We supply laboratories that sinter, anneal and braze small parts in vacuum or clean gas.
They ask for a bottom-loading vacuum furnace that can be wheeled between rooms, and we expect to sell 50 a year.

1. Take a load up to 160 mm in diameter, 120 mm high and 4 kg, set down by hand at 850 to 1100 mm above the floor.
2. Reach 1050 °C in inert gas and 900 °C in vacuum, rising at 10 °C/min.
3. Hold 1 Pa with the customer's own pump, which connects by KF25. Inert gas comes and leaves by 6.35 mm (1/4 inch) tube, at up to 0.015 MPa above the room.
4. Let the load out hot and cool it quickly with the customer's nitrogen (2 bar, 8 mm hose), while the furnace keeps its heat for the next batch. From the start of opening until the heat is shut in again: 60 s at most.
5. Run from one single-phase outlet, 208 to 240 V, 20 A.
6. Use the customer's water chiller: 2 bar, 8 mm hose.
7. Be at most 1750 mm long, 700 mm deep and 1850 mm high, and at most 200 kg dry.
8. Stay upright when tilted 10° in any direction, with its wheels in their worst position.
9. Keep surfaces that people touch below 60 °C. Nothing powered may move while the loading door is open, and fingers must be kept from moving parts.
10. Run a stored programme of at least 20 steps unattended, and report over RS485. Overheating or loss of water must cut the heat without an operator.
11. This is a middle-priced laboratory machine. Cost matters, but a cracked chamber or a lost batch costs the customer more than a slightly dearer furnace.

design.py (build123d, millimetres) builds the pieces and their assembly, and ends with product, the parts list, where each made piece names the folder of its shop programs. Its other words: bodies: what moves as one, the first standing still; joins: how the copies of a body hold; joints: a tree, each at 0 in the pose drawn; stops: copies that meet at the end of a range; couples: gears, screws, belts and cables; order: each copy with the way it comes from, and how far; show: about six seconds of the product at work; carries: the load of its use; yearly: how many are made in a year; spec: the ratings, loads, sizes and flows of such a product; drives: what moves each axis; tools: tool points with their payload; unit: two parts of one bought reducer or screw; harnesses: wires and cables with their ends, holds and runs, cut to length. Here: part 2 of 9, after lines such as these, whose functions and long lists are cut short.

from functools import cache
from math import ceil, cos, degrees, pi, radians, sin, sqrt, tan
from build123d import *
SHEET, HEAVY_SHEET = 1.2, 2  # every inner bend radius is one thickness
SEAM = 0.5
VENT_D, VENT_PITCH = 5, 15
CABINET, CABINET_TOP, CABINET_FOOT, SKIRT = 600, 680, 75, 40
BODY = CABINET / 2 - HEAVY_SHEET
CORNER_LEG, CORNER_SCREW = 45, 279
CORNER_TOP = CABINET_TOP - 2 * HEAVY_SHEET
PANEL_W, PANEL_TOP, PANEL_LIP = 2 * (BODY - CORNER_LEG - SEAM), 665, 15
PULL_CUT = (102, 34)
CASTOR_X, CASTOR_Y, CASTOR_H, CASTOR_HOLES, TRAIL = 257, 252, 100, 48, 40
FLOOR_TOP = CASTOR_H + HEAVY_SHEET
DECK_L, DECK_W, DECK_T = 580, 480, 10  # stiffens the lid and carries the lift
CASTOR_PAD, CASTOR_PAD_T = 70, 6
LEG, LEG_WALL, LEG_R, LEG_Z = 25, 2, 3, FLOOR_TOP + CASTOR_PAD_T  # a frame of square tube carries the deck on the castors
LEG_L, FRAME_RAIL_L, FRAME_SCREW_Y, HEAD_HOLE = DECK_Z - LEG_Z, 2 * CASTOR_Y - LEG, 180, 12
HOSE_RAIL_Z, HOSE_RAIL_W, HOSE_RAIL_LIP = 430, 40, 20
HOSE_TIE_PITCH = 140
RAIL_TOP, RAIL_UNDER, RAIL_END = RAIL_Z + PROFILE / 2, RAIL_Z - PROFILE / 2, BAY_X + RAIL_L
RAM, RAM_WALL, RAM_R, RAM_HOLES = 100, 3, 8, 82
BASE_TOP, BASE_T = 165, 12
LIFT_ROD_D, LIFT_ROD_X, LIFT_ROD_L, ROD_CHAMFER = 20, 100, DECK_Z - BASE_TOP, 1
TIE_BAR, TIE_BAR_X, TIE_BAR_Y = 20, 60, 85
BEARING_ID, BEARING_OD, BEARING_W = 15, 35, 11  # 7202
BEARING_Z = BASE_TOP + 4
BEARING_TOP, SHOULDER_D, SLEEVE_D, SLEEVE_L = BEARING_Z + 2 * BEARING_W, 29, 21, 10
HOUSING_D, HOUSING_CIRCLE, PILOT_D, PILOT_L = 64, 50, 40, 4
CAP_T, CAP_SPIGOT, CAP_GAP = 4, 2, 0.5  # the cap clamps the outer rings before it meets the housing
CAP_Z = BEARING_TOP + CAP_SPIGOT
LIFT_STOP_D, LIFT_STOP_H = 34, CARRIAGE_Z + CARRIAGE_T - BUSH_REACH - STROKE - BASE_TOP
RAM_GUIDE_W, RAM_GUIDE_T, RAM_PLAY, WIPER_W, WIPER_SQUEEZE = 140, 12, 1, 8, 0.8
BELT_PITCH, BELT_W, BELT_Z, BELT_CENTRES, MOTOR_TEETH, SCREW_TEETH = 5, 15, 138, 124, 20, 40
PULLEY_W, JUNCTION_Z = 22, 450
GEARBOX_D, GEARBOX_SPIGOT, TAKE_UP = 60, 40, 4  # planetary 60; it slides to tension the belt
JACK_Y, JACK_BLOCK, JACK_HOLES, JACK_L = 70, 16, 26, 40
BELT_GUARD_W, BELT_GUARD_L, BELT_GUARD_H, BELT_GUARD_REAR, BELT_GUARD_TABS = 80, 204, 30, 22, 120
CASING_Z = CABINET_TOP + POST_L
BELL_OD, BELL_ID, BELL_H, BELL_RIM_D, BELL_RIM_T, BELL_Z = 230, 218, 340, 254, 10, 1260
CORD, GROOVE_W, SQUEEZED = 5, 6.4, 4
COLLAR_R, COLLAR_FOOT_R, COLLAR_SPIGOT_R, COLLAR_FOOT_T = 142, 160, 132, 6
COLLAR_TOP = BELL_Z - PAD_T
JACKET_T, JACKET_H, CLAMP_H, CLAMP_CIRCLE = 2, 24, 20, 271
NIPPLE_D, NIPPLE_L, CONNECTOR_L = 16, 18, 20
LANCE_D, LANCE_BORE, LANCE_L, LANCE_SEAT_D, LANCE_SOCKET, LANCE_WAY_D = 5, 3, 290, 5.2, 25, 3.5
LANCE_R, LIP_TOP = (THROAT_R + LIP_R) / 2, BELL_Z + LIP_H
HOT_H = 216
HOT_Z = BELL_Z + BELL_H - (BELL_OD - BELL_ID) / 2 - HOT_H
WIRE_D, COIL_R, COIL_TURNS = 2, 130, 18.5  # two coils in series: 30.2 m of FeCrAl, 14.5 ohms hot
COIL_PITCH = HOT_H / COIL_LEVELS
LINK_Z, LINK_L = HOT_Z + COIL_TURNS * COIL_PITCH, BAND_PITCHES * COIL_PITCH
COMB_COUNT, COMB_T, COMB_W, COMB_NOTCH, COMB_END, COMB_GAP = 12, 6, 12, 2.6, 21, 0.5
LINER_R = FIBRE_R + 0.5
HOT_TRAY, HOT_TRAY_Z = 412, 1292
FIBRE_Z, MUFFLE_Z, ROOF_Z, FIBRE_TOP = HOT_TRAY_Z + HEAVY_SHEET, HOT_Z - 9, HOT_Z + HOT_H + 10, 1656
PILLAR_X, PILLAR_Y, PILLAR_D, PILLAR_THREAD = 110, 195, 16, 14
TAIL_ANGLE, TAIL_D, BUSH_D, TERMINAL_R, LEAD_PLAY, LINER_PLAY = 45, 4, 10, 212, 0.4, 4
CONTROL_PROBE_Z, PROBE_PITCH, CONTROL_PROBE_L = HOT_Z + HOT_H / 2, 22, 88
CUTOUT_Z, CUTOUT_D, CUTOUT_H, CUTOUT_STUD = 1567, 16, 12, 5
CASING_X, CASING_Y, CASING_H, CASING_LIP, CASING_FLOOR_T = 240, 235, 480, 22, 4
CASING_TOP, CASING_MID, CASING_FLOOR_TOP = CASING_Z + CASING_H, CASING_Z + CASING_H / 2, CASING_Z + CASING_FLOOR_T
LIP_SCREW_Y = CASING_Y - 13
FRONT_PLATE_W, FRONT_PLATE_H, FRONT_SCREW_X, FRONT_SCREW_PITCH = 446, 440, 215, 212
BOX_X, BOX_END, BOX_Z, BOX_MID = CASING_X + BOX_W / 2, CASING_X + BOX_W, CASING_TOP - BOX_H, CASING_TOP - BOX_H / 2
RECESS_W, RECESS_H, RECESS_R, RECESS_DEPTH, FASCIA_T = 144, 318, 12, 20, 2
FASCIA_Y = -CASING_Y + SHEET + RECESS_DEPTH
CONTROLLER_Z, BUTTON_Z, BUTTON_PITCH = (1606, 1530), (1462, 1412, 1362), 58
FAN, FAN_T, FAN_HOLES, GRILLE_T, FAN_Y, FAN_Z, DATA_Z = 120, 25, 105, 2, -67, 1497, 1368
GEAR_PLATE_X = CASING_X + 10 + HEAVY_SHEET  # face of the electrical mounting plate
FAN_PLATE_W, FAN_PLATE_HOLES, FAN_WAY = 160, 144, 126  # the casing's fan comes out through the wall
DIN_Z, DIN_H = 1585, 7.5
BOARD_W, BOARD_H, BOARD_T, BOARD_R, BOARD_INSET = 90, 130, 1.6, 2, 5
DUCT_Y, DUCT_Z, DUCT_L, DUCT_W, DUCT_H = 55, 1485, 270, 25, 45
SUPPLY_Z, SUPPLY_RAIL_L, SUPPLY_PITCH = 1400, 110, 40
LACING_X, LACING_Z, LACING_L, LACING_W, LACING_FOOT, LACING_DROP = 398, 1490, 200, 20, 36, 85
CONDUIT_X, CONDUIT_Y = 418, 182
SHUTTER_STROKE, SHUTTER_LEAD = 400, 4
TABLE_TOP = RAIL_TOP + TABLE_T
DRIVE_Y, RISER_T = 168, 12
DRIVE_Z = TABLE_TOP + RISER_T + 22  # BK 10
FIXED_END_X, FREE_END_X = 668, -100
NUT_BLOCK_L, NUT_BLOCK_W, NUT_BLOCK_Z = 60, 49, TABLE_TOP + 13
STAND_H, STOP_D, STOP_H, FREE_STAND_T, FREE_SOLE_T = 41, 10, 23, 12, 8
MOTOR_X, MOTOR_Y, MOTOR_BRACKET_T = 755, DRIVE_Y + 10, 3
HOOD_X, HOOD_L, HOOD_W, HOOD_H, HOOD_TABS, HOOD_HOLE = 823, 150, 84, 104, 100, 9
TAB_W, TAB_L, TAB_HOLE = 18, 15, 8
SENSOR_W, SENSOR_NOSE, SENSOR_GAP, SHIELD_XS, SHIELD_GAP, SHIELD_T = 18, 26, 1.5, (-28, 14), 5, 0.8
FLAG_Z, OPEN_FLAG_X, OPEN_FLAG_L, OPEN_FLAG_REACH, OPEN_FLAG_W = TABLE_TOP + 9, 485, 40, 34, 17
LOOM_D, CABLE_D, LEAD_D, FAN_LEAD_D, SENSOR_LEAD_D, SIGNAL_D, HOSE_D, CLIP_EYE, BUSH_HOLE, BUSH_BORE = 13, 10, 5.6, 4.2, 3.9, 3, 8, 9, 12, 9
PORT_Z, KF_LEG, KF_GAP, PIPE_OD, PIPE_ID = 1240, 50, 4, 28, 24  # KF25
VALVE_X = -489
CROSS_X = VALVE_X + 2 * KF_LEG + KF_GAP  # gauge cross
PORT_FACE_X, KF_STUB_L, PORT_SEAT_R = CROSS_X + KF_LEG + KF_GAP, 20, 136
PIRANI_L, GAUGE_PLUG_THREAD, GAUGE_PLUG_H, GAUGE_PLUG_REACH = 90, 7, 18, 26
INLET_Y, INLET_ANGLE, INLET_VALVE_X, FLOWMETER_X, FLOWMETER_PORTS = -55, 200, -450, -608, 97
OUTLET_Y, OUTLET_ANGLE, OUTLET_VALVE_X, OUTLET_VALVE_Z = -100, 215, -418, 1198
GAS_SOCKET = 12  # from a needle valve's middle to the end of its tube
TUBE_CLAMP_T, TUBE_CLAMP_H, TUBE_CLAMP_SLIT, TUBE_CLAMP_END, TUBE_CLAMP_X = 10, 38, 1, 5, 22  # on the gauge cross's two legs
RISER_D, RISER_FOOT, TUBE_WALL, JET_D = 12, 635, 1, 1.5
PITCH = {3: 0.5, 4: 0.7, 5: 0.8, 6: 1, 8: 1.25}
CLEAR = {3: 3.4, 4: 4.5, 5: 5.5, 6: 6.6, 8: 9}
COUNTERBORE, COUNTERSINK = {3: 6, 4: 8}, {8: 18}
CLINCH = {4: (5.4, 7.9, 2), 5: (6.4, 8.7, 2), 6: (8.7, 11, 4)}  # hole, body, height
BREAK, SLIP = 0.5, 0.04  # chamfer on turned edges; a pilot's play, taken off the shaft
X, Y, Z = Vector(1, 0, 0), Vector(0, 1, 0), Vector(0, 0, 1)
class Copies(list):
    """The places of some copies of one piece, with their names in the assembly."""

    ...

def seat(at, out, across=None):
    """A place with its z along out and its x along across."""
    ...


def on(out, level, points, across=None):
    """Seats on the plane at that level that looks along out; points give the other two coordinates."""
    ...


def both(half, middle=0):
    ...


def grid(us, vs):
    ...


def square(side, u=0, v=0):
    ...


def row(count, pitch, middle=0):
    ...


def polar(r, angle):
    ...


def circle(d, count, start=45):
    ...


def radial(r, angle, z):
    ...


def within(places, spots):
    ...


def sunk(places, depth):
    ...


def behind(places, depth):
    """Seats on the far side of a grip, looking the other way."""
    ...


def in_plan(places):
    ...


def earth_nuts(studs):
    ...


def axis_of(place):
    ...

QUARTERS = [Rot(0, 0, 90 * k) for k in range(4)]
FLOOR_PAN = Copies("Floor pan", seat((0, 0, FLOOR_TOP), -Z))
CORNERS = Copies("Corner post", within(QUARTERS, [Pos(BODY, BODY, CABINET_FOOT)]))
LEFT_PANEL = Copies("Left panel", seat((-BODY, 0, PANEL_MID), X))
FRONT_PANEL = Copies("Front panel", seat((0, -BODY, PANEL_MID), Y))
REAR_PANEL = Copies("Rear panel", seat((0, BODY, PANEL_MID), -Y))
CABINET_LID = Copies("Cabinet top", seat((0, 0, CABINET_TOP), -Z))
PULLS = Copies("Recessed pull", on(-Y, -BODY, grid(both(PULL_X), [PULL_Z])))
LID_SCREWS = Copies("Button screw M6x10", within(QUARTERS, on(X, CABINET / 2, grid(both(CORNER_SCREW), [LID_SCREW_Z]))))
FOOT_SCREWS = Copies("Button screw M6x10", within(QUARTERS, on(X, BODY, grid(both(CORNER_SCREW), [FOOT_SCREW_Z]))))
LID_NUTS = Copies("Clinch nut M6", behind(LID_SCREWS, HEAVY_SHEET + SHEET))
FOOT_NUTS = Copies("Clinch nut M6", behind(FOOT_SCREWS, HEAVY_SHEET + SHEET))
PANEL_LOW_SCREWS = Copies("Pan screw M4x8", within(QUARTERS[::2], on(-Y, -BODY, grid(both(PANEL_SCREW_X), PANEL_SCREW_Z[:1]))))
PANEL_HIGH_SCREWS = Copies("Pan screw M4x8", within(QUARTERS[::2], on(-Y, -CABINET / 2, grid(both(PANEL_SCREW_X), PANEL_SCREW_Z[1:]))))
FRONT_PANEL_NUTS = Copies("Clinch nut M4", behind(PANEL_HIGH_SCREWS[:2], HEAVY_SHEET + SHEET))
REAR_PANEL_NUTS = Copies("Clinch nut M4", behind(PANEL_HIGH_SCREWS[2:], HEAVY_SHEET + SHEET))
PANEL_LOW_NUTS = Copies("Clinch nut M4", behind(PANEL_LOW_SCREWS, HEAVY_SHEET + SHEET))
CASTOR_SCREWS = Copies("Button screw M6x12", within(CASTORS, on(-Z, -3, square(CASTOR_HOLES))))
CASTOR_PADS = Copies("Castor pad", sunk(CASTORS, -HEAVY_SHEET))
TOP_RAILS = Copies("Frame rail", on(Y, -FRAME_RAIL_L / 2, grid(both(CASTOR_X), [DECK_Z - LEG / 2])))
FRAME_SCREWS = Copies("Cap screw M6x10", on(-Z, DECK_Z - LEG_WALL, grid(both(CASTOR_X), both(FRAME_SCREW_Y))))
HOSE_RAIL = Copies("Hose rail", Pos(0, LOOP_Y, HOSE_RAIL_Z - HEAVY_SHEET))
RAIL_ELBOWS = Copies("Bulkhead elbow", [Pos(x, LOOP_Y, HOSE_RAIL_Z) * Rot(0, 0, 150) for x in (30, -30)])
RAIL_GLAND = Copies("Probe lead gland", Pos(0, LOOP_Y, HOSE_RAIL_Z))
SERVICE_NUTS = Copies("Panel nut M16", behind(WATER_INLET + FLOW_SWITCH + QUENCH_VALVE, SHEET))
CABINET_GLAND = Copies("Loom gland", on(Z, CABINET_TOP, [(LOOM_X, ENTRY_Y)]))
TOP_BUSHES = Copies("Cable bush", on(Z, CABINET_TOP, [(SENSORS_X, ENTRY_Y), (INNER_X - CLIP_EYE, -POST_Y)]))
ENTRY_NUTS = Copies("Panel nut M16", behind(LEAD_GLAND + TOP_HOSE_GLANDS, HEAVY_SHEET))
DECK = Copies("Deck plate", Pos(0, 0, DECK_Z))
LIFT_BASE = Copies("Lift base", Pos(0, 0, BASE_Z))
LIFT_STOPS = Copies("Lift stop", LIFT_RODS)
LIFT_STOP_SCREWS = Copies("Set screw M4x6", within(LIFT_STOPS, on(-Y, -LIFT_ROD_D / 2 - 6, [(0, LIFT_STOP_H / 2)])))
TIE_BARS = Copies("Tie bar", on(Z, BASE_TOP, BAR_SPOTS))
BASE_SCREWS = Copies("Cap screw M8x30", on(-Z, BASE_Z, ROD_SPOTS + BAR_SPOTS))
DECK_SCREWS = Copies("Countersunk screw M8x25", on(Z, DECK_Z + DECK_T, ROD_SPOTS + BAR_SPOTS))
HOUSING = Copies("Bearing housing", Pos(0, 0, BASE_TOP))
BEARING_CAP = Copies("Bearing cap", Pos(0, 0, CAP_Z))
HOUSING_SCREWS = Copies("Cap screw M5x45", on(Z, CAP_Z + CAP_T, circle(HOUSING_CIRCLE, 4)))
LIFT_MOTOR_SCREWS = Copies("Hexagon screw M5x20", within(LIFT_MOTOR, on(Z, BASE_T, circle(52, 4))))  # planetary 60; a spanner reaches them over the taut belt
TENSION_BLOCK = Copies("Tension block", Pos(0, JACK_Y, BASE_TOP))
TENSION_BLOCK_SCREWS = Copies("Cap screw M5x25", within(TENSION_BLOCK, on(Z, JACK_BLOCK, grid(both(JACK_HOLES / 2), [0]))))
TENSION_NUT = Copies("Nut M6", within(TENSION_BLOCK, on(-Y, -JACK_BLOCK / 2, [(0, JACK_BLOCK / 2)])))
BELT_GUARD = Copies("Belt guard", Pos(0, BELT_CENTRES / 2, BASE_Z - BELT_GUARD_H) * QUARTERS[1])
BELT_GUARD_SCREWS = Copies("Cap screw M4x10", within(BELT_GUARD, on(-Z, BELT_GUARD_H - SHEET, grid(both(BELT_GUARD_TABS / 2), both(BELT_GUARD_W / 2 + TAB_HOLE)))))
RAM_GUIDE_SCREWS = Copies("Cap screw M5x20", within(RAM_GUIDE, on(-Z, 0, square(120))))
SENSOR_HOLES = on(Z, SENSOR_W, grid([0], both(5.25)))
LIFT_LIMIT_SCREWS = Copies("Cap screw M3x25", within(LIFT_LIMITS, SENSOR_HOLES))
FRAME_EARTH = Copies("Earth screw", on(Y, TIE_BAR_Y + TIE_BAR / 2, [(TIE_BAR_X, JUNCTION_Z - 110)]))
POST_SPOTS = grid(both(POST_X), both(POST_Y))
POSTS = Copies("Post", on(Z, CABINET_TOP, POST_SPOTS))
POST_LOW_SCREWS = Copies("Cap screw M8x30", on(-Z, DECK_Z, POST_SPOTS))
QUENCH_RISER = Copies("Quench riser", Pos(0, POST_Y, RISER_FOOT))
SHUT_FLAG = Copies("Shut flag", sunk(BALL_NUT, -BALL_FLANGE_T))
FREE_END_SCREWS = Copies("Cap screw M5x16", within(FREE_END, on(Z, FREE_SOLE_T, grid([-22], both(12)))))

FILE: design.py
COUPLING = Copies("Coupling", seat((FIXED_END_X + 38, DRIVE_Y, DRIVE_Z), X))
COUPLING_SCREWS = Copies("Set screw M4x6", on(Z, DRIVE_Z + 10, grid((FIXED_END_X + 43, FIXED_END_X + 68), [DRIVE_Y])))
SHUTTER_MOTOR = Copies("Shutter motor case", seat((MOTOR_X, MOTOR_Y, DRIVE_Z), -X))
SHUTTER_SHAFT = Copies("Shutter motor shaft", seat((MOTOR_X, DRIVE_Y, DRIVE_Z), -X))
MOTOR_BRACKET = Copies("Motor bracket", Pos(MOTOR_X, MOTOR_Y, TABLE_TOP))
SHUTTER_MOTOR_SCREWS = Copies("Cap screw M4x10", within(SHUTTER_MOTOR, on(Z, MOTOR_BRACKET_T, circle(70, 4))))
MOTOR_BRACKET_SCREWS = Copies("Pan screw M4x10", within(MOTOR_BRACKET, on(Z, MOTOR_BRACKET_T, grid([-22], both(22)))))
HOOD = Copies("Motor hood", seat((HOOD_X, MOTOR_Y, TABLE_TOP + HOOD_H), -Z))
HOOD_REAR = Copies("Hood rear wall", HOOD)
HOOD_VENT_ROWS = row(6, VENT_PITCH, HOOD_H / 2)
HOOD_BUSH = Copies("Lead bush", within(HOOD, [seat((HOOD_L / 2, 0, HOOD_VENT_ROWS[-1]), X)]))
HOOD_SCREWS = Copies("Cap screw M4x8", on(Z, TABLE_TOP + SHEET, grid(both(HOOD_TABS / 2, HOOD_X), both(HOOD_W / 2 + TAB_HOLE, MOTOR_Y))))
FLAG_ENDS = ((OPEN_FLAG_X, 1), (SHUT_FLAG[0].position.X - SHEET - SHUTTER_STROKE, -1))
SHUTTER_LIMITS = Copies("Limit sensor", [seat((x + s * (SENSOR_GAP + SENSOR_NOSE), DRIVE_Y, TABLE_TOP), Z, -s * X) for x, s in FLAG_ENDS])
SENSOR_SHIELD = Copies("Sensor shield", sunk(SHUTTER_LIMITS[1:], -SENSOR_W))
SHUTTER_LIMIT_SCREWS = Copies("Cap screw M3x22", within(SHUTTER_LIMITS[:1] + sunk(SHUTTER_LIMITS[1:], -SHIELD_T), SENSOR_HOLES))
STOP_REACH = (NUT_BLOCK_L + STOP_D) / 2
SHUTTER_STOPS = Copies("Shutter stop", on(Z, TABLE_TOP, grid((SHUTTER_STROKE + STOP_REACH, -STOP_REACH), [DRIVE_Y + 21])))
STOP_SCREWS = Copies("Cap screw M5x30", sunk(SHUTTER_STOPS, -STOP_H))
MOTOR_END_NUTS = Copies("Hard clinch nut M4", on(-Z, RAIL_TOP, in_plan(MOTOR_BRACKET_SCREWS + HOOD_SCREWS)))
STAND_NUTS = Copies("Hard clinch nut M5", on(-Z, RAIL_TOP, in_plan(FREE_END_SCREWS + STOP_SCREWS)))

# Chamber
JACKET_Z = CASING_FLOOR_TOP + COLLAR_FOOT_T
COLLAR = Copies("Collar", Pos(0, 0, CASING_Z))
COLLAR_SCREWS = Copies("Cap screw M4x10", on(Z, JACKET_Z, circle(305, 8, 10)))
JACKET = Copies("Water jacket", Pos(0, 0, JACKET_Z))
NIPPLES = Copies("Water nipple", [radial(COLLAR_R, angle, JACKET_Z + JACKET_H / 2) for angle in (160, 340)])
CONNECTORS = Copies("Water connector", sunk(NIPPLES, -NIPPLE_L))
GAS_PORTS = [radial(COLLAR_R, angle, PORT_Z) for angle in (INLET_ANGLE, OUTLET_ANGLE)]
LANCE_MOUTH = Pos(*polar(LANCE_R, INLET_ANGLE), LIP_TOP)
GAS_LANCE = Copies("Gas lance", sunk([LANCE_MOUTH], LANCE_SOCKET))
BELL_SEAL = Copies("Chamber O-ring", Pos(0, 0, BELL_Z - SQUEEZED / 2))
BELL_PAD = Copies("Bell pad", Pos(0, 0, COLLAR_TOP))
BELL = Copies("Quartz bell", Pos(0, 0, BELL_Z))
RIM_LINER = Copies("Rim liner", BELL)
CUSHION = Copies("Cushion O-ring", Pos(0, 0, BELL_Z + BELL_RIM_T + SQUEEZED / 2))
CLAMP_RING = Copies("Clamp ring", Pos(0, 0, COLLAR_TOP))
CLAMP_SCREWS = Copies("Cap screw M5x30", on(Z, COLLAR_TOP + CLAMP_H, circle(CLAMP_CIRCLE, 8, 27.5)))
NECK_RING = Copies("Fibre neck ring", sunk(CLAMP_RING, -CLAMP_H))

# Vacuum and gas
VACUUM_PIPE = Copies("Vacuum pipe", seat((-PORT_SEAT_R, 0, PORT_Z), -X))
PORT_FLANGE = Copies("Port flange", seat((PORT_FACE_X, 0, PORT_Z), -X))
CROSS = Copies("Gauge cross", Pos(CROSS_X, 0, PORT_Z))
CROSS_FACES = [seat(way * KF_LEG, way, across) for way, across in ((X, Z), (-X, Z), (Z, Y), (Y, Z), (-Z, Y))]
KF_RINGS = Copies("Centring ring", sunk(within(CROSS, CROSS_FACES), -KF_GAP / 2))
KF_SEALS = Copies("Centring O-ring", KF_RINGS)
KF_CLAMPS = Copies("Flange clamp half", within(KF_RINGS, QUARTERS[::2]))
KF_SCREWS = Copies("Cap screw M4x16", within(KF_CLAMPS, on(Y, 8, [(32, 0)])))
DIAL_GAUGE = Copies("Dial gauge", sunk(KF_RINGS[2:3], -KF_GAP / 2))
PIRANI = Copies("Pirani gauge", sunk(KF_RINGS[3:4], -KF_GAP / 2))
GAUGE_PLUG = Copies("Gauge plug", seat(sunk(PIRANI, -PIRANI_L)[0].position, Y, X))
RELIEF_VALVE = Copies("Relief valve", sunk(KF_RINGS[4:], -KF_GAP / 2))
ANGLE_VALVE = Copies("Angle valve", Pos(VALVE_X, 0, PORT_Z))
ANGLE_KNOB = Copies("Angle valve knob", seat((VALVE_X - 56, 0, PORT_Z), -X))
INLET_TUBE = Copies("Gas inlet tube", Pos(0, 0, PORT_Z))
OUTLET_TUBE = Copies("Gas outlet tube", Pos(0, 0, PORT_Z))
INLET_VALVE = Copies("Inlet valve", Pos(INLET_VALVE_X, INLET_Y, PORT_Z))
OUTLET_VALVE = Copies("Outlet valve", seat((OUTLET_VALVE_X, OUTLET_Y, OUTLET_VALVE_Z), -X, Z))
INLET_KNOB = Copies("Inlet valve knob", sunk(INLET_VALVE, -18))
OUTLET_KNOB = Copies("Outlet valve knob", sunk(OUTLET_VALVE, -18))
METER_TUBE = Copies("Flowmeter tube", seat((INLET_VALVE_X - GAS_SOCKET, INLET_Y, PORT_Z), -X))
FLOWMETER = Copies("Flowmeter", Pos(FLOWMETER_X, INLET_Y, PORT_Z))  # it hangs on its tube, which a push of 18 N would bend
METER_PORTS = within(FLOWMETER, on(X, 12.5, grid([0], (0, -FLOWMETER_PORTS))))
METER_UNION, SUPPLY_UNION = Copies("Tube union", METER_PORTS[0]), Copies("Supply union", METER_PORTS[1])
METER_KNOB = Copies("Flowmeter knob", within(FLOWMETER, on(-X, -12.5, [(0, -FLOWMETER_PORTS)])))
CLAMP_HALVES = [Location(), Rot(0, 180, 0)]
INLET_CLAMP = Copies("Inlet clamp half", within([Pos(CROSS_X - TUBE_CLAMP_X, 0, PORT_Z)], CLAMP_HALVES))
OUTLET_CLAMP = Copies("Outlet clamp half", within([Pos(CROSS_X + TUBE_CLAMP_X, 0, PORT_Z)], CLAMP_HALVES))
TUBE_CLAMP_SCREWS = Copies("Cap screw M4x45", [clamp[0] * Pos(0, y, TUBE_CLAMP_H / 2) for clamp, tube in ((INLET_CLAMP, INLET_Y), (OUTLET_CLAMP, OUTLET_Y)) for y in (-24, tube + 10)])
TUBE_CLAMP_NUTS = Copies("Flange nut M4", behind(TUBE_CLAMP_SCREWS, TUBE_CLAMP_H))

# Hot zone
PILLAR_SPOTS, TAIL_LEVELS = grid(both(PILLAR_X), both(PILLAR_Y)), (HOT_Z, HOT_Z + HOT_H)
PILLAR_L = HOT_TRAY_Z - CASING_FLOOR_TOP
PILLAR_ENDS = [Pos(0, 0, PILLAR_L), Rot(180, 0, 0)]
PILLARS = Copies("Pillar", on(Z, CASING_FLOOR_TOP, PILLAR_SPOTS))
PILLAR_SCREWS = Copies("Button screw M6x12", on(-Z, CASING_Z, PILLAR_SPOTS))
LINER_TRAY = Copies("Liner tray", Pos(0, 0, HOT_TRAY_Z))
TIE_RODS = Copies("Tie rod", on(Z, FIBRE_TOP + 9, PILLAR_SPOTS))
TRAY_NUTS = Copies("Nut M6", on(Z, FIBRE_Z, PILLAR_SPOTS))
FLOOR_RING = Copies("Fibre floor ring", Pos(0, 0, FIBRE_Z))
MUFFLE = Copies("Heater cylinder", Pos(0, 0, MUFFLE_Z))
COILS = Copies("Heater coil", [Pos(0, 0, HOT_Z) * Rot(0, 0, TAIL_ANGLE), Pos(0, 0, LINK_Z + LINK_L) * Rot(0, 0, TAIL_ANGLE + 180)])
COIL_LINK = Copies("Coil link", Rot(0, 0, TAIL_ANGLE + 180) * Pos(COIL_R, 0, LINK_Z))
COMBS = Copies("Coil comb", within(COILS[:1], [Rot(0, 0, 360 * turn) * Pos(COIL_R, 0, COIL_PITCH * turn + (COMB_NOTCH - WIRE_D) / 2) for turn in row(COMB_COUNT, 1 / COMB_COUNT, 0.5)]))
FIBRE_WALL = Copies("Fibre wall", Pos(0, 0, MUFFLE_Z))
FIBRE_ROOF = Copies("Fibre roof", Pos(0, 0, ROOF_Z))
LINER = Copies("Liner", Pos(0, 0, FIBRE_Z))
LINER_TOP = Copies("Liner top", Pos(0, 0, FIBRE_TOP))
TIE_NUTS = Copies("Nut M6", on(Z, FIBRE_TOP + SHEET, PILLAR_SPOTS))
TERMINAL_POST = Copies("Terminal post", Pos(0, 0, FIBRE_Z) * Rot(0, 0, TAIL_ANGLE) * Pos(TERMINAL_R, 0, 0))
TERMINAL_POST_SCREWS = Copies("Pan screw M4x8", within(TERMINAL_POST, on(Z, HEAVY_SHEET, grid([40], both(14)))))
TERMINAL_POST_NUTS = Copies("Hard clinch nut M4", behind(TERMINAL_POST_SCREWS, 2 * HEAVY_SHEET))
TAIL_BUSHES = Copies("Tail bush", [radial(TERMINAL_R, TAIL_ANGLE, z) for z in TAIL_LEVELS])
TAILS = Copies("Heater tail", TAIL_BUSHES)
HEATER_TERMINALS = Copies("Heater terminal", TAIL_BUSHES)
PROBE_TUBES = Copies("Protection tube", within([radial(TERMINAL_R, TAIL_ANGLE, CONTROL_PROBE_Z)], on(Z, 0, grid(both(PROBE_PITCH / 2), [0]), Y)))
CONTROL_PROBE, LIMIT_PROBE = Copies("Control thermocouple", PROBE_TUBES[0]), Copies("Limit thermocouple", PROBE_TUBES[1])
LINER_PORTS = [*TAIL_BUSHES, *(radial(TERMINAL_R, TAIL_ANGLE + degrees(offset / LINER_R), CONTROL_PROBE_Z) for offset in both(PROBE_PITCH / 2))]
CUTOUT = Copies("Casing cut-out", radial(TERMINAL_R, TAIL_ANGLE, CUTOUT_Z))
EAR_HOLES = on(Z, 5, grid(both(16), [0]))
TERMINAL_SCREWS = Copies("Pan screw M4x10", within(HEATER_TERMINALS + PROBE_TUBES, EAR_HOLES))
TERMINAL_NUTS = Copies("Hard clinch nut M4", behind(TERMINAL_SCREWS, 5 + HEAVY_SHEET) + behind(CUTOUT, HEAVY_SHEET))
HEATER_EARTH = Copies("Earth stud", [radial(TERMINAL_R, TAIL_ANGLE, z) for z in (TAIL_LEVELS[0] + 50, TAIL_LEVELS[1] - 50)])
HEATER_EARTH_NUT = earth_nuts(HEATER_EARTH)

# Casing
WALL_MID = CASING_MID - SHEET / 2
CASING_FLOOR = Copies("Casing floor", Pos(0, 0, CASING_Z))
POST_HIGH_SCREWS = Copies("Cap screw M8x20", on(Z, CASING_FLOOR_TOP, POST_SPOTS))
CASING_FRONT = Copies("Casing front", seat((0, -CASING_Y, WALL_MID), Y))
CASING_REAR = Copies("Casing rear", seat((0, CASING_Y, WALL_MID), -Y))
CASING_RIGHT = Copies("Casing right", seat((CASING_X, 0, WALL_MID), -X))
CASING_LEFT = Copies("Casing left", seat((-CASING_X, 0, WALL_MID), X))
CASING_ROOF = Copies("Casing roof", Pos(0, 0, CASING_TOP - SHEET))
FRONT_PLATE = Copies("Front plate", seat((0, -CASING_Y, CASING_MID), -Y))
FRONT_SCREWS = Copies("Pan screw M4x6", on(-Y, -CASING_Y - SHEET, grid(both(FRONT_SCREW_X), row(3, FRONT_SCREW_PITCH, CASING_MID))))
ROOF_SCREWS = Copies("Pan screw M4x6", on(Z, CASING_TOP, [(x, y) for y, x in grid(both(LIP_SCREW_Y), both(FRONT_SCREW_X - 10))]))
LEFT_SCREWS = Copies("Pan screw M4x6", on(-X, -CASING_X, grid(both(LIP_SCREW_Y), row(3, 190, CASING_MID))))
CASING_FRONT_NUTS = Copies("Clinch nut M4", behind(FRONT_SCREWS + ROOF_SCREWS[:2] + LEFT_SCREWS[:3], 2 * SHEET))
CASING_REAR_NUTS = Copies("Clinch nut M4", behind(ROOF_SCREWS[2:] + LEFT_SCREWS[3:], 2 * SHEET))
COLLAR_BULKHEADS = Copies("Bulkhead elbow", [seat((x, CASING_Y, CASING_Z + 26), Y, way) for x, way in zip(both(200), (-Z, -X))])
COLLAR_BULKHEAD_NUTS = Copies("Panel nut M16", behind(COLLAR_BULKHEADS, SHEET))
CASING_EARTH = Copies("Earth stud", on(-X, CASING_X - SHEET, [(140, 1600)]))
CASING_EARTH_NUT = earth_nuts(CASING_EARTH)
FAN_PLATE = Copies("Fan plate", seat((125, CASING_Y, 1560), Y))
FAN_PLATE_SCREWS = Copies("Pan screw M4x6", within(FAN_PLATE, on(Z, SHEET, square(FAN_PLATE_HOLES))))
FAN_PLATE_NUTS = Copies("Clinch nut M4", behind(FAN_PLATE_SCREWS, 2 * SHEET))
FAN_GUARDS = Copies("Fan guard", [seat((BOX_END, FAN_Y, FAN_Z), X), *sunk(FAN_PLATE, -SHEET)])
FAN_FRAMES = Copies("Fan frame", behind(FAN_GUARDS, SHEET))
FAN_FILTERS = Copies("Fan filter", FAN_GUARDS)
FAN_ROTORS = Copies("Fan rotor", FAN_FRAMES)
FINGER_GUARDS = Copies("Finger guard", sunk(FAN_FRAMES, -FAN_T))
FAN_SCREWS = Copies("Pan screw M4x35", within(FINGER_GUARDS, on(Z, GRILLE_T, square(FAN_HOLES))))
CONDUIT_GLANDS = Copies("Conduit gland", [seat((CASING_X, 130, PORT_Z), X), seat((CONDUIT_X, CONDUIT_Y, BOX_Z), -Z)])
CONDUIT_NUTS = Copies("Panel nut M25", behind(CONDUIT_GLANDS, SHEET))
GAUGE_LEAD_Z = PORT_Z + 38
GAUGE_GLAND = Copies("Lead gland", on(-X, -CASING_X, [(196, GAUGE_LEAD_Z)]))
GAUGE_GLAND_NUT = Copies("Panel nut M16", behind(GAUGE_GLAND, SHEET))
CASING_MOUNTS = Copies("Tie bridge", on(-Y, CASING_Y - SHEET, grid((120, -10, -140), [GAUGE_LEAD_Z])))
WALL_MOUNTS = Copies("Tie bridge", on(-X, CASING_X - SHEET, grid([200], (1325, 1430, 1535)), Z))
FLOOR_MOUNTS = Copies("Tie bridge", on(Z, CASING_FLOOR_TOP, [(-205, 120), (212, 20), (205, 115)], Y))
RETURN_MOUNTS = Copies("Tie bridge", on(Y, CASING_Y, grid(row(2, -HOSE_TIE_PITCH, -10), [COLLAR_BULKHEADS[1].position.Z])))

# Control box
BOX_BODY = Copies("Box body", seat((CASING_X, 0, BOX_MID), X))
BOX_FRONT = Copies("Box front", seat((BOX_X - SHEET / 2, -CASING_Y, BOX_MID), Y))
BOX_REAR = Copies("Box rear", seat((BOX_X - SHEET / 2, CASING_Y, BOX_MID), -Y))
BOX_COVER = Copies("Box cover", seat((BOX_END - SHEET, 0, BOX_MID), X))
BOX_SCREWS = Copies("Button screw M6x10", on(X, CASING_X + SHEET, grid(both(150), both(160, BOX_MID))))
BOX_NUTS = Copies("Clinch nut M6", behind(BOX_SCREWS, 2 * SHEET))
COVER_SCREWS = Copies("Pan screw M4x6", on(X, BOX_END, grid(both(LIP_SCREW_Y), both(168, BOX_MID))))
COVER_NUTS = Copies("Clinch nut M4", behind(COVER_SCREWS, 2 * SHEET))
SURROUND = Copies("Fascia surround", seat((BOX_X, FASCIA_Y, BOX_MID), -Y))
FASCIA = Copies("Fascia", seat((BOX_X, FASCIA_Y, BOX_MID), Y))
FASCIA_STUDS = Copies("Weld standoff", within(SURROUND, on(Z, 0, grid(both(82), both(140)))))
FASCIA_SCREWS = Copies("Pan screw M4x8", behind(FASCIA_STUDS, FASCIA_T))
CONTROLLERS = Copies("Controller", on(-Y, FASCIA_Y, grid([BOX_X], CONTROLLER_Z)))
CONTROLLER_CLIPS = Copies("Controller clip", behind(CONTROLLERS, FASCIA_T))
STATIONS = on(-Y, FASCIA_Y, [(x, z) for z, x in grid(BUTTON_Z, both(BUTTON_PITCH / 2, BOX_X))])
LAMP = Copies("Power lamp", STATIONS[0])
STOP_BODY, STOP_CAP = Copies("Stop switch", STATIONS[1]), Copies("Stop button", STATIONS[1])
BUTTON_BODIES = Copies("Button switch", STATIONS[2:4])
GREEN_CAP, RED_CAP = Copies("Green button", STATIONS[2]), Copies("Red button", STATIONS[3])
SELECTORS, SELECTOR_KNOBS = Copies("Selector switch", STATIONS[4:]), Copies("Selector knob", STATIONS[4:])
ISOLATOR = Copies("Main switch", seat((385, CASING_Y, 1610), Y))
ISOLATOR_KNOB = Copies("Main switch knob", ISOLATOR)
STATION_NUTS = Copies("Panel nut M22", behind(STATIONS, FASCIA_T))
ISOLATOR_NUT = Copies("Panel nut M22", behind(ISOLATOR, SHEET))
CORD_GLAND = Copies("Cable gland", seat((385, CASING_Y, 1540), Y))
CORD_GLAND_NUT = Copies("Panel nut M16", behind(CORD_GLAND, SHEET))
LOOM_GLAND = Copies("Loom gland", seat((414, 217, BOX_Z), -Z))
LOOM_GLAND_NUT = Copies("Panel nut M20", behind(LOOM_GLAND, SHEET))
DATA_SOCKET = Copies("Data socket", seat((BOX_END - SHEET, FAN_Y + 3, DATA_Z), X))
DATA_SCREWS = Copies("Jack screw", within(DATA_SOCKET, on(Z, SHEET, grid(both(12.5), [0]))))  # D-sub 9

# Electrical gear on its plate
GEAR_PLATE = Copies("Gear plate", seat((GEAR_PLATE_X - HEAVY_SHEET, 10, BOX_MID), X))
GEAR_PLATE_SCREWS = Copies("Pan screw M4x8", within(GEAR_PLATE, on(Z, HEAVY_SHEET, grid(both(190), both(138)))))
GEAR_STANDOFFS = Copies("Standoff M4x10", sunk(GEAR_PLATE_SCREWS, HEAVY_SHEET + 10))
DIN_RAIL = Copies("DIN rail", seat((GEAR_PLATE_X, 40, DIN_Z), X))
DIN_SCREWS = Copies("Pan screw M4x8", within(DIN_RAIL, on(Z, 1, grid(both(155), [0]))))
BREAKER = Copies("Circuit breaker", within(DIN_RAIL, [Pos(131, 0, DIN_H)]))
FUSES = Copies("Fuse holder", within(DIN_RAIL, on(Z, DIN_H, grid((98, 78), [0]))))
CONTACTOR = Copies("Contactor", within(DIN_RAIL, [Pos(39, 0, DIN_H)]))
TERMINALS = Copies("Terminal strip", within(DIN_RAIL, [Pos(-3, 0, DIN_H)]))
WATER_RELAY = Copies("Water relay", within(DIN_RAIL, [Pos(-30.5, 0, DIN_H)]))
SIGNALS = Copies("Signal strip", within(DIN_RAIL, [Pos(-91, 0, DIN_H)]))
DUCT = Copies("Wiring duct", seat((GEAR_PLATE_X, DUCT_Y, DUCT_Z), X))
DUCT_SCREWS = Copies("Pan screw M4x8", within(DUCT, on(Z, 1.5, grid(both(110), [0]))))
DUCT_LID = Copies("Duct lid", sunk(DUCT, -DUCT_H))
HEAT_SINK = Copies("Heat sink", seat((GEAR_PLATE_X, -45, 1415), X))
SINK_SCREWS = Copies("Pan screw M4x8", within(HEAT_SINK, on(Z, 3, grid(both(35), [0]))))
RELAY = Copies("Solid-state relay", sunk(HEAT_SINK, -50))
RELAY_SCREWS = Copies("Pan screw M4x8", within(RELAY, on(Z, 3, grid([0], both(23.8)))))
SUPPLY_RAIL = Copies("Supply rail", seat((GEAR_PLATE_X, DUCT_Y, SUPPLY_Z), X))
SUPPLY_SCREWS = Copies("Pan screw M4x8", within(SUPPLY_RAIL, on(Z, 1, grid(both(SUPPLY_PITCH), [0]))))
CONTROL_SUPPLY = Copies("Control supply", within(SUPPLY_RAIL, [Pos(-SUPPLY_PITCH, 0, DIN_H)]))
DRIVE_SUPPLY = Copies("Drive supply", sunk(SUPPLY_RAIL, -DIN_H))
LIMITER = Copies("Temperature limiter", within(SUPPLY_RAIL, [Pos(SUPPLY_PITCH, 0, DIN_H)]))
FILTER = Copies("Mains filter", seat((GEAR_PLATE_X, 155, 1420), X))
FILTER_SCREWS = Copies("Pan screw M4x8", within(FILTER, on(Z, 1, grid(both(32), [0]))))
GEAR_NUTS = Copies("Clinch nut M4", on(-X, GEAR_PLATE_X - HEAVY_SHEET, [tuple(s.position)[1:] for s in DIN_SCREWS + DUCT_SCREWS + SINK_SCREWS + FILTER_SCREWS + SUPPLY_SCREWS]))
BOARD = Copies("Motion board", seat((GEAR_PLATE_X + 8, -140, 1440), X))
BOARD_HOLES = grid(both(BOARD_W / 2 - BOARD_INSET), both(BOARD_H / 2 - BOARD_INSET))
BOARD_SCREWS = Copies("Pan screw M3x6", within(BOARD, on(Z, BOARD_T, BOARD_HOLES)))
BOARD_STANDOFFS = Copies("Standoff M3x10", sunk(BOARD_SCREWS, BOARD_T + 10))
CORD_EARTH = Copies("Earth stud", on(-Y, CASING_Y - SHEET, [(330, 1535)]))
PANEL_EARTHS = Copies("Earth stud", on(X, CASING_X + SHEET, grid((65, -48), [CASING_TOP - 17])))
BOND_STUDS = Copies("Earth stud", on(-Z, CASING_TOP - SHEET, [(410, 40)]) + on(Z, BOX_Z + SHEET, [(412, -132)]))
COVER_EARTH = Copies("Earth stud", on(-X, BOX_END - SHEET, [(40, 1590)]))
FASCIA_EARTH = Copies("Fascia earth stud", on(Y, FASCIA_Y + FASCIA_T, [(404, 1400)]))
BOX_EARTH_NUTS, COVER_EARTH_NUT, FASCIA_EARTH_NUT = earth_nuts(CORD_EARTH + PANEL_EARTHS + BOND_STUDS), earth_nuts(COVER_EARTH), earth_nuts(FASCIA_EARTH)
ROOF_MOUNTS = Copies("Tie mount", on(-Z, CASING_TOP - SHEET, grid([360], (100, -10)), Y))
PLATE_MOUNTS = Copies("Tie mount", [seat((GEAR_PLATE_X, -145, 1595), X, Z), seat((GEAR_PLATE_X, -75, 1356), X, Y)])
LOOM_MOUNT = Copies("Tie mount", on(-Y, CASING_Y - SHEET, [(405, 1410)], Z))
LACING_BAR = Copies("Lacing bar", seat((LACING_X, CASING_Y - SHEET, LACING_Z), -Y))
LACING_SCREWS = Copies("Pan screw M4x8", within(LACING_BAR, on(-Z, -SHEET, grid((15, 28), [0]))))
LACING_NUTS = Copies("Clinch nut M4", behind(LACING_SCREWS, HEAVY_SHEET + SHEET))

# ---------------------------------------------------------------- features, for use inside a BuildPart

CUT = Mode.SUBTRACT
UP = (Align.CENTER, Align.CENTER, Align.MIN)
HERE = [Location()]


def local(piece, places):
    """Places of the product, as the first copy of a piece has them."""
    return [piece[0].inverse() * p for p in places]


def block(xs, ys, zs, mode=Mode.ADD):
    with Locations((min(xs), min(ys), min(zs))):
        Box(*(abs(b - a) for a, b in (xs, ys, zs)), align=Align.MIN, mode=mode)


def disc(d, z0, z1, places=HERE, mode=Mode.ADD):
    with Locations(*sunk(places, -z0)):
        Cylinder(d / 2, z1 - z0, align=UP, mode=mode)


def pad(length, width, r, z0, z1, places=HERE, mode=Mode.ADD):
    with BuildSketch(*(Plane(p) for p in sunk(places, -z0))) as outline:
        RectangleRounded(length, width, r)
    extrude(outline.sketch, z1 - z0, mode=mode)


def hexagon(flats, z0, z1, places=HERE, mode=Mode.ADD):
    with BuildSketch(*(Plane(p) for p in sunk(places, -z0))) as outline:
        RegularPolygon(flats / 2, 6, major_radius=False)
    extrude(outline.sketch, z1 - z0, mode=mode)


def turned(profile, place=HERE[0], mode=Mode.ADD, arc=360):
    """A body of revolution about z, from (r, z) corners."""
    with BuildSketch(Plane(place * Plane.XZ.location)) as section:
        Polygon(*profile, align=None)
    revolve(section.sketch, Axis(place.position, axis_of(place)), arc, mode=mode)


def prism(profile, ys, mode=Mode.ADD):
    """An (x, z) outline between two planes of y."""
    with BuildSketch(Plane.XZ.offset(-min(ys))) as section:
        Polygon(*profile, align=None)
    extrude(section.sketch, abs(ys[1] - ys[0]), dir=Y, mode=mode)


def drill(places, d, depth):
    disc(d, -depth, 0, places, CUT)


def socket(places, d, depth):
    """Blind holes that end in the drill's point."""
    for place in places:
        turned([(0, 0), (d / 2, 0), (d / 2, -depth), (0, -depth - 0.3 * d)], place, CUT)


def pierce(piece, places, d, reach=8):
    """Holes through the sheet that lies at or near these seats."""
    disc(d, -reach, reach, local(piece, places), CUT)


def tap(places, m, depth):
    """Blind threads, drilled three pitches deeper."""
    drill(places, round(m - PITCH[m], 1), depth + 3 * PITCH[m])
    drill(places, m, depth)


def flange(corner, out, up, length, leg, t):
    """A square bend and its leg. The sheet runs toward out as far as the outside corner, and turns toward up."""
    with BuildSketch(Plane(corner, x_dir=out, z_dir=out.cross(up))) as section:
        with Locations((-2 * t, 2 * t)):
            Circle(2 * t)
            Circle(t, mode=CUT)
        Rectangle(2 * t, 2 * t, align=(Align.MAX, Align.MIN), mode=Mode.INTERSECT)
        with Locations((0, 2 * t)):
            Rectangle(t, leg - 2 * t, align=(Align.MAX, Align.MIN))
    extrude(section.sketch, length / 2, both=True)


def folded(xs, ys, t, left=0, right=0, low=0, high=0):
    """A sheet on z = 0 with flanges toward +z, by its outside sizes. Legs that meet close their corner above a square relief."""
    flat_x = (xs[0] + 2 * t * bool(left), xs[1] - 2 * t * bool(right))
    flat_y = (ys[0] + 2 * t * bool(low), ys[1] - 2 * t * bool(high))
    wing = t - 0.2
    block(flat_x, flat_y, (0, t))
    for leg, x, s in ((left, xs[0], -1), (right, xs[1], 1)):
        if leg:
            flange((x, sum(flat_y) / 2, 0), s * X, Z, flat_y[1] - flat_y[0], leg, t)
            block((x, x - s * t), (flat_y[0] - wing * bool(low), flat_y[1] + wing * bool(high)), (2 * t, leg))
    for leg, y, s in ((low, ys[0], -1), (high, ys[1], 1)):
        if leg:
            flange((sum(flat_x) / 2, y, 0), s * Y, Z, flat_x[1] - flat_x[0], leg, t)
            block((flat_x[0] - wing * bool(left), flat_x[1] + wing * bool(right)), (y, y - s * t), (2 * t, leg))


def vents(points, t, place=HERE[0], slot=None):
    """A field of round holes, or of upright slots (width, length), through a sheet that stands t above its place."""
    with BuildPart(mode=Mode.PRIVATE) as punch:
        with BuildSketch():
            SlotOverall(slot[1], slot[0], rotation=90) if slot else Circle(VENT_D / 2)
        extrude(amount=t)
    add([place * Pos(*p) * punch.part for p in points], mode=CUT)


def bent_tube(points, outer, inner, radius):
    with BuildLine(mode=Mode.PRIVATE) as path:
        FilletPolyline(*points, radius=radius)
    with BuildSketch(Plane(points[0], z_dir=Vector(points[1]) - Vector(points[0]))) as section:
        Circle(outer / 2)
        Circle(inner / 2, mode=CUT)
    sweep(section.sketch, path.wire())


def foot_tabs(width, height, spacing, sides=(-1, 1)):
    """Two tabs folded outward from the rim of each of a cover's long walls."""
    for s, x in grid(sides, both(spacing / 2)):
        block(both(TAB_W / 2 + 1.5, x), both(2, s * width / 2), (height - 3 * SHEET, height), CUT)
        block(both(TAB_W / 2, x), (s * width / 2, s * (width / 2 - SHEET)), (height - 3 * SHEET, height - 2 * SHEET))
        flange((x, s * (width / 2 - SHEET), height), Z, s * Y, TAB_W, TAB_L + SHEET, SHEET)


def bush(outer, inner, height):
    """A turned ring with its edges broken."""
    with BuildPart() as p:
        disc(outer, 0, height)
        disc(inner, 0, height, mode=CUT)
        chamfer(p.edges().filter_by(GeomType.CIRCLE), BREAK)
    return p.part


def rod_outline(d, length):
    r, c = d / 2, ROD_CHAMFER
    return [(r - c, 0), (r, c), (r, length - c), (r - c, length)]


def ring(outer, inner, height):
    with BuildPart() as p:
        with BuildSketch():
            Circle(outer / 2)
            Circle(inner / 2, mode=CUT)
        extrude(amount=height)
    return p.part


def square_tube(side, wall, r, z0, z1, places=HERE):
    pad(side, side, r, z0, z1, places)
    pad(side - 2 * wall, side - 2 * wall, r - wall, z0, z1, places, CUT)


# ---------------------------------------------------------------- cabinet


def make_floor_pan():
    half, leg = BODY - SHEET, FLOOR_TOP - CABINET_FOOT
    with BuildPart() as p:
        folded(both(half), both(half), HEAVY_SHEET, leg, leg, leg, leg)
        pierce(FLOOR_PAN, FOOT_NUTS, CLINCH[6][0])
        pierce(FLOOR_PAN, CASTOR_SCREWS, CLEAR[6])
        pierce(FLOOR_PAN, PANEL_LOW_NUTS, CLINCH[4][0])
    return p.part


def make_castor_pad():
    with BuildPart() as p:
        pad(CASTOR_PAD, CASTOR_PAD, 3, 0, CASTOR_PAD_T)
        pierce(CASTOR_PADS, CASTOR_SCREWS[:4], 6, 12)
    return p.part


def make_frame_leg():
    with BuildPart() as p:
        square_tube(LEG, LEG_WALL, LEG_R, 0, LEG_L)
    return p.part

def make_frame_rail():
    """The deck's screws clamp the upper wall, and their heads pass the lower one; in the middle rails the holes vent the welding."""
    with BuildPart() as p:
        square_tube(LEG, LEG_WALL, LEG_R, 0, FRAME_RAIL_L)
        pierce(TOP_RAILS, FRAME_SCREWS[:2], CLEAR[6])
        disc(HEAD_HOLE, LEG / 2, LEG, local(TOP_RAILS, FRAME_SCREWS[:2]), CUT)
    return p.part


def make_hose_rail():
    """Ties the two side frames together, and holds the fixed ends of the stage's hoses and probe lead."""
    with BuildPart() as p:
        folded(both(CASTOR_X), both(HOSE_RAIL_W / 2), HEAVY_SHEET, low=HOSE_RAIL_LIP)
        pierce(HOSE_RAIL, RAIL_ELBOWS, 16.5)
        pierce(HOSE_RAIL, RAIL_GLAND, 8.4)
    return p.part


def make_corner_post():
    height = CORNER_TOP - CABINET_FOOT
    with BuildPart() as p:
        flange((0, 0, height / 2), X, -Y, height, CORNER_LEG, SHEET)
        block((-CORNER_LEG, -2 * SHEET), (-SHEET, 0), (0, height))
        pierce(CORNERS, FOOT_SCREWS, CLEAR[6])
        pierce(CORNERS, LID_NUTS, CLINCH[6][0])
    return p.part


def cabinet_panel(width=PANEL_W):
    """The blank of all four panels: its side lips stop short of the floor pan and the lid's skirt."""
    lip_length, relief = 470, 2
    block(both(width / 2), both((PANEL_TOP - CABINET_FOOT) / 2), (0, SHEET))
    for s in (-1, 1):
        block((s * width / 2, s * (width / 2 - 2 * SHEET)), both(lip_length / 2), (0, SHEET), CUT)
        for y in both((lip_length + relief) / 2):
            block((s * width / 2, s * (width / 2 - 3 * SHEET)), both(relief / 2, y), (0, SHEET), CUT)
        flange((s * width / 2, 0, 0), s * X, Z, lip_length, PANEL_LIP, SHEET)


def make_right_panel():
    with BuildPart() as p:
        cabinet_panel(PANEL_W + 2 * SEAM)
    return p.part


def make_left_panel():
    with BuildPart() as p:
        cabinet_panel(PANEL_W + 2 * SEAM)
        pierce(LEFT_PANEL, SERVICE_NUTS, 16.5)
    return p.part


def make_front_panel():
    with BuildPart() as p:
        cabinet_panel()
        pad(*PULL_CUT, 2, -SHEET, 0, local(FRONT_PANEL, PULLS), CUT)
        pierce(FRONT_PANEL, PANEL_LOW_SCREWS, CLEAR[4])
        pierce(FRONT_PANEL, FRONT_PANEL_NUTS, CLINCH[4][0])
    return p.part


def make_rear_panel():
    with BuildPart() as p:
        cabinet_panel()
        pierce(REAR_PANEL, PANEL_LOW_SCREWS, CLEAR[4])
        pierce(REAR_PANEL, REAR_PANEL_NUTS, CLINCH[4][0])
        vents(grid(row(16, VENT_PITCH), (-170, -110)), SHEET, slot=(5, 45))
    return p.part


def make_cabinet_top():
    with BuildPart() as p:
        folded(both(CABINET / 2), both(CABINET / 2), HEAVY_SHEET, SKIRT, SKIRT, SKIRT, SKIRT)
        pad(RAM + 4, RAM + 4, RAM_R + 2, 0, HEAVY_SHEET, mode=CUT)
        pierce(CABINET_LID, LID_SCREWS, CLEAR[6])
        pierce(CABINET_LID, PANEL_HIGH_SCREWS, CLEAR[4])
        pierce(CABINET_LID, POSTS, CLEAR[8])
        pierce(CABINET_LID, ENTRY_NUTS, 16.5)
        pierce(CABINET_LID, CABINET_GLAND, 20.5)
        pierce(CABINET_LID, TOP_BUSHES, BUSH_HOLE)
        pierce(CABINET_LID, QUENCH_RISER, RISER_D + 1, 50)
    return p.part


# ---------------------------------------------------------------- lift


def make_deck_plate():
    with BuildPart() as p:
        pad(DECK_L, DECK_W, 10, 0, DECK_T)
        pad(RAM + 2 * WIPER_W, RAM + 2 * WIPER_W, RAM_R + WIPER_W, 0, DECK_T, mode=CUT)
        drill(local(DECK, POST_LOW_SCREWS + DECK_SCREWS), CLEAR[8], DECK_T)
        for place in local(DECK, DECK_SCREWS):
            turned([(0, 0), (COUNTERSINK[8] / 2, 0), (0, -COUNTERSINK[8] / 2)], place, CUT)
        disc(5, 0, DECK_T, on(Z, 0, in_plan(RAM_GUIDE_SCREWS)), CUT)
        pierce(DECK, FRAME_SCREWS, 6, 20)
        pierce(DECK, QUENCH_RISER + TOP_BUSHES[1:], RISER_D + 2, 50)
    return p.part


def make_lift_base():
    with BuildPart() as p:
        pad(240, 200, 10, 0, BASE_T, [Pos(0, 66)])
        disc(PILOT_D, 0, BASE_T, mode=CUT)
        drill(local(LIFT_BASE, BASE_SCREWS), CLEAR[8], BASE_T)
        drill(local(LIFT_BASE, HOUSING_SCREWS + TENSION_BLOCK_SCREWS), 5, 50)
        drill(local(LIFT_BASE, BELT_GUARD_SCREWS), 4, 50)
        with BuildSketch():
            with Locations((0, BELT_CENTRES)):
                SlotCenterToCenter(TAKE_UP, GEARBOX_SPIGOT + 0.2, rotation=90)
            with Locations(*in_plan(LIFT_MOTOR_SCREWS)):
                SlotCenterToCenter(TAKE_UP, CLEAR[5], rotation=90)
        extrude(amount=BASE_T, mode=CUT)
    return p.part


def make_tension_block():
    """Its screw pushes the motor along the slots until the belt is taut."""
    with BuildPart() as p:
        Box(JACK_HOLES + 14, JACK_BLOCK, JACK_BLOCK, align=UP)
        drill(local(TENSION_BLOCK, TENSION_BLOCK_SCREWS), CLEAR[5], JACK_BLOCK)
        drill(local(TENSION_BLOCK, TENSION_NUT), 6, JACK_BLOCK)
    return p.part


def make_belt_guard():
    """Its rear wall is low: let down on the floor pan, it slides out under the pulleys with the lift in place."""
    with BuildPart() as p:
        folded(both(BELT_GUARD_L / 2), both(BELT_GUARD_W / 2), SHEET, left=BELT_GUARD_H, right=BELT_GUARD_REAR, low=BELT_GUARD_H, high=BELT_GUARD_H)
        foot_tabs(BELT_GUARD_W, BELT_GUARD_H, BELT_GUARD_TABS)
        pierce(BELT_GUARD, BELT_GUARD_SCREWS, CLEAR[4])
    return p.part


def make_lift_rod():
    with BuildPart() as p:
        turned([(0, 0), *rod_outline(LIFT_ROD_D, LIFT_ROD_L), (0, LIFT_ROD_L)])  # rod LM20
        tap([Pos(0, 0, LIFT_ROD_L), Rot(180, 0, 0)], 8, 21)
    return p.part


def make_tie_bar():
    """Drilled for both places: the limit sensors on the left, the earth screw on the right."""
    with BuildPart() as p:
        Box(TIE_BAR, TIE_BAR, LIFT_ROD_L, align=UP)
        tap([Pos(0, 0, LIFT_ROD_L)], 8, 17)
        tap([Rot(180, 0, 0)], 8, 21)
        tap(local(TIE_BARS, sunk(LIFT_LIMIT_SCREWS, SENSOR_W)), 3, 9)
        tap(local(TIE_BARS[1:], FRAME_EARTH) + on(Y, TIE_BAR / 2, [(0, JUNCTION_Z - BASE_TOP)]), 4, 10)
    return p.part


def make_lift_stop():
    with BuildPart() as p:
        add(bush(LIFT_STOP_D, LIFT_ROD_D + 0.25, LIFT_STOP_H))
        pierce(LIFT_STOPS, LIFT_STOP_SCREWS[:1], 4)
    return p.part


def make_bearing_housing():
    top, shoulder = CAP_Z - CAP_GAP - BASE_TOP, BEARING_Z - BASE_TOP
    with BuildPart() as p:
        disc(HOUSING_D, 0, top)
        disc(PILOT_D - SLIP, -PILOT_L, 0)
        disc(SHOULDER_D, -PILOT_L, shoulder, mode=CUT)
        disc(BEARING_OD, shoulder, top, mode=CUT)  # housing seat 7202, H7
        rims = p.edges().filter_by(GeomType.CIRCLE).group_by(Axis.Z)
        chamfer(rims[0] + rims[-1], BREAK)
        drill(local(HOUSING, HOUSING_SCREWS), CLEAR[5], 40)
    return p.part


def make_bearing_cap():
    with BuildPart() as p:
        disc(HOUSING_D, 0, CAP_T)
        disc(BEARING_OD - 0.1, -CAP_SPIGOT, 0)
        Hole(SHOULDER_D / 2)
        rims = p.edges().filter_by(GeomType.CIRCLE).group_by(Axis.Z)
        chamfer(rims[0] + rims[-1], BREAK)
        drill(local(BEARING_CAP, HOUSING_SCREWS), CLEAR[5], CAP_T)
    return p.part


def make_bearing_sleeve():
    return bush(SLEEVE_D, BEARING_ID + 0.25, SLEEVE_L)
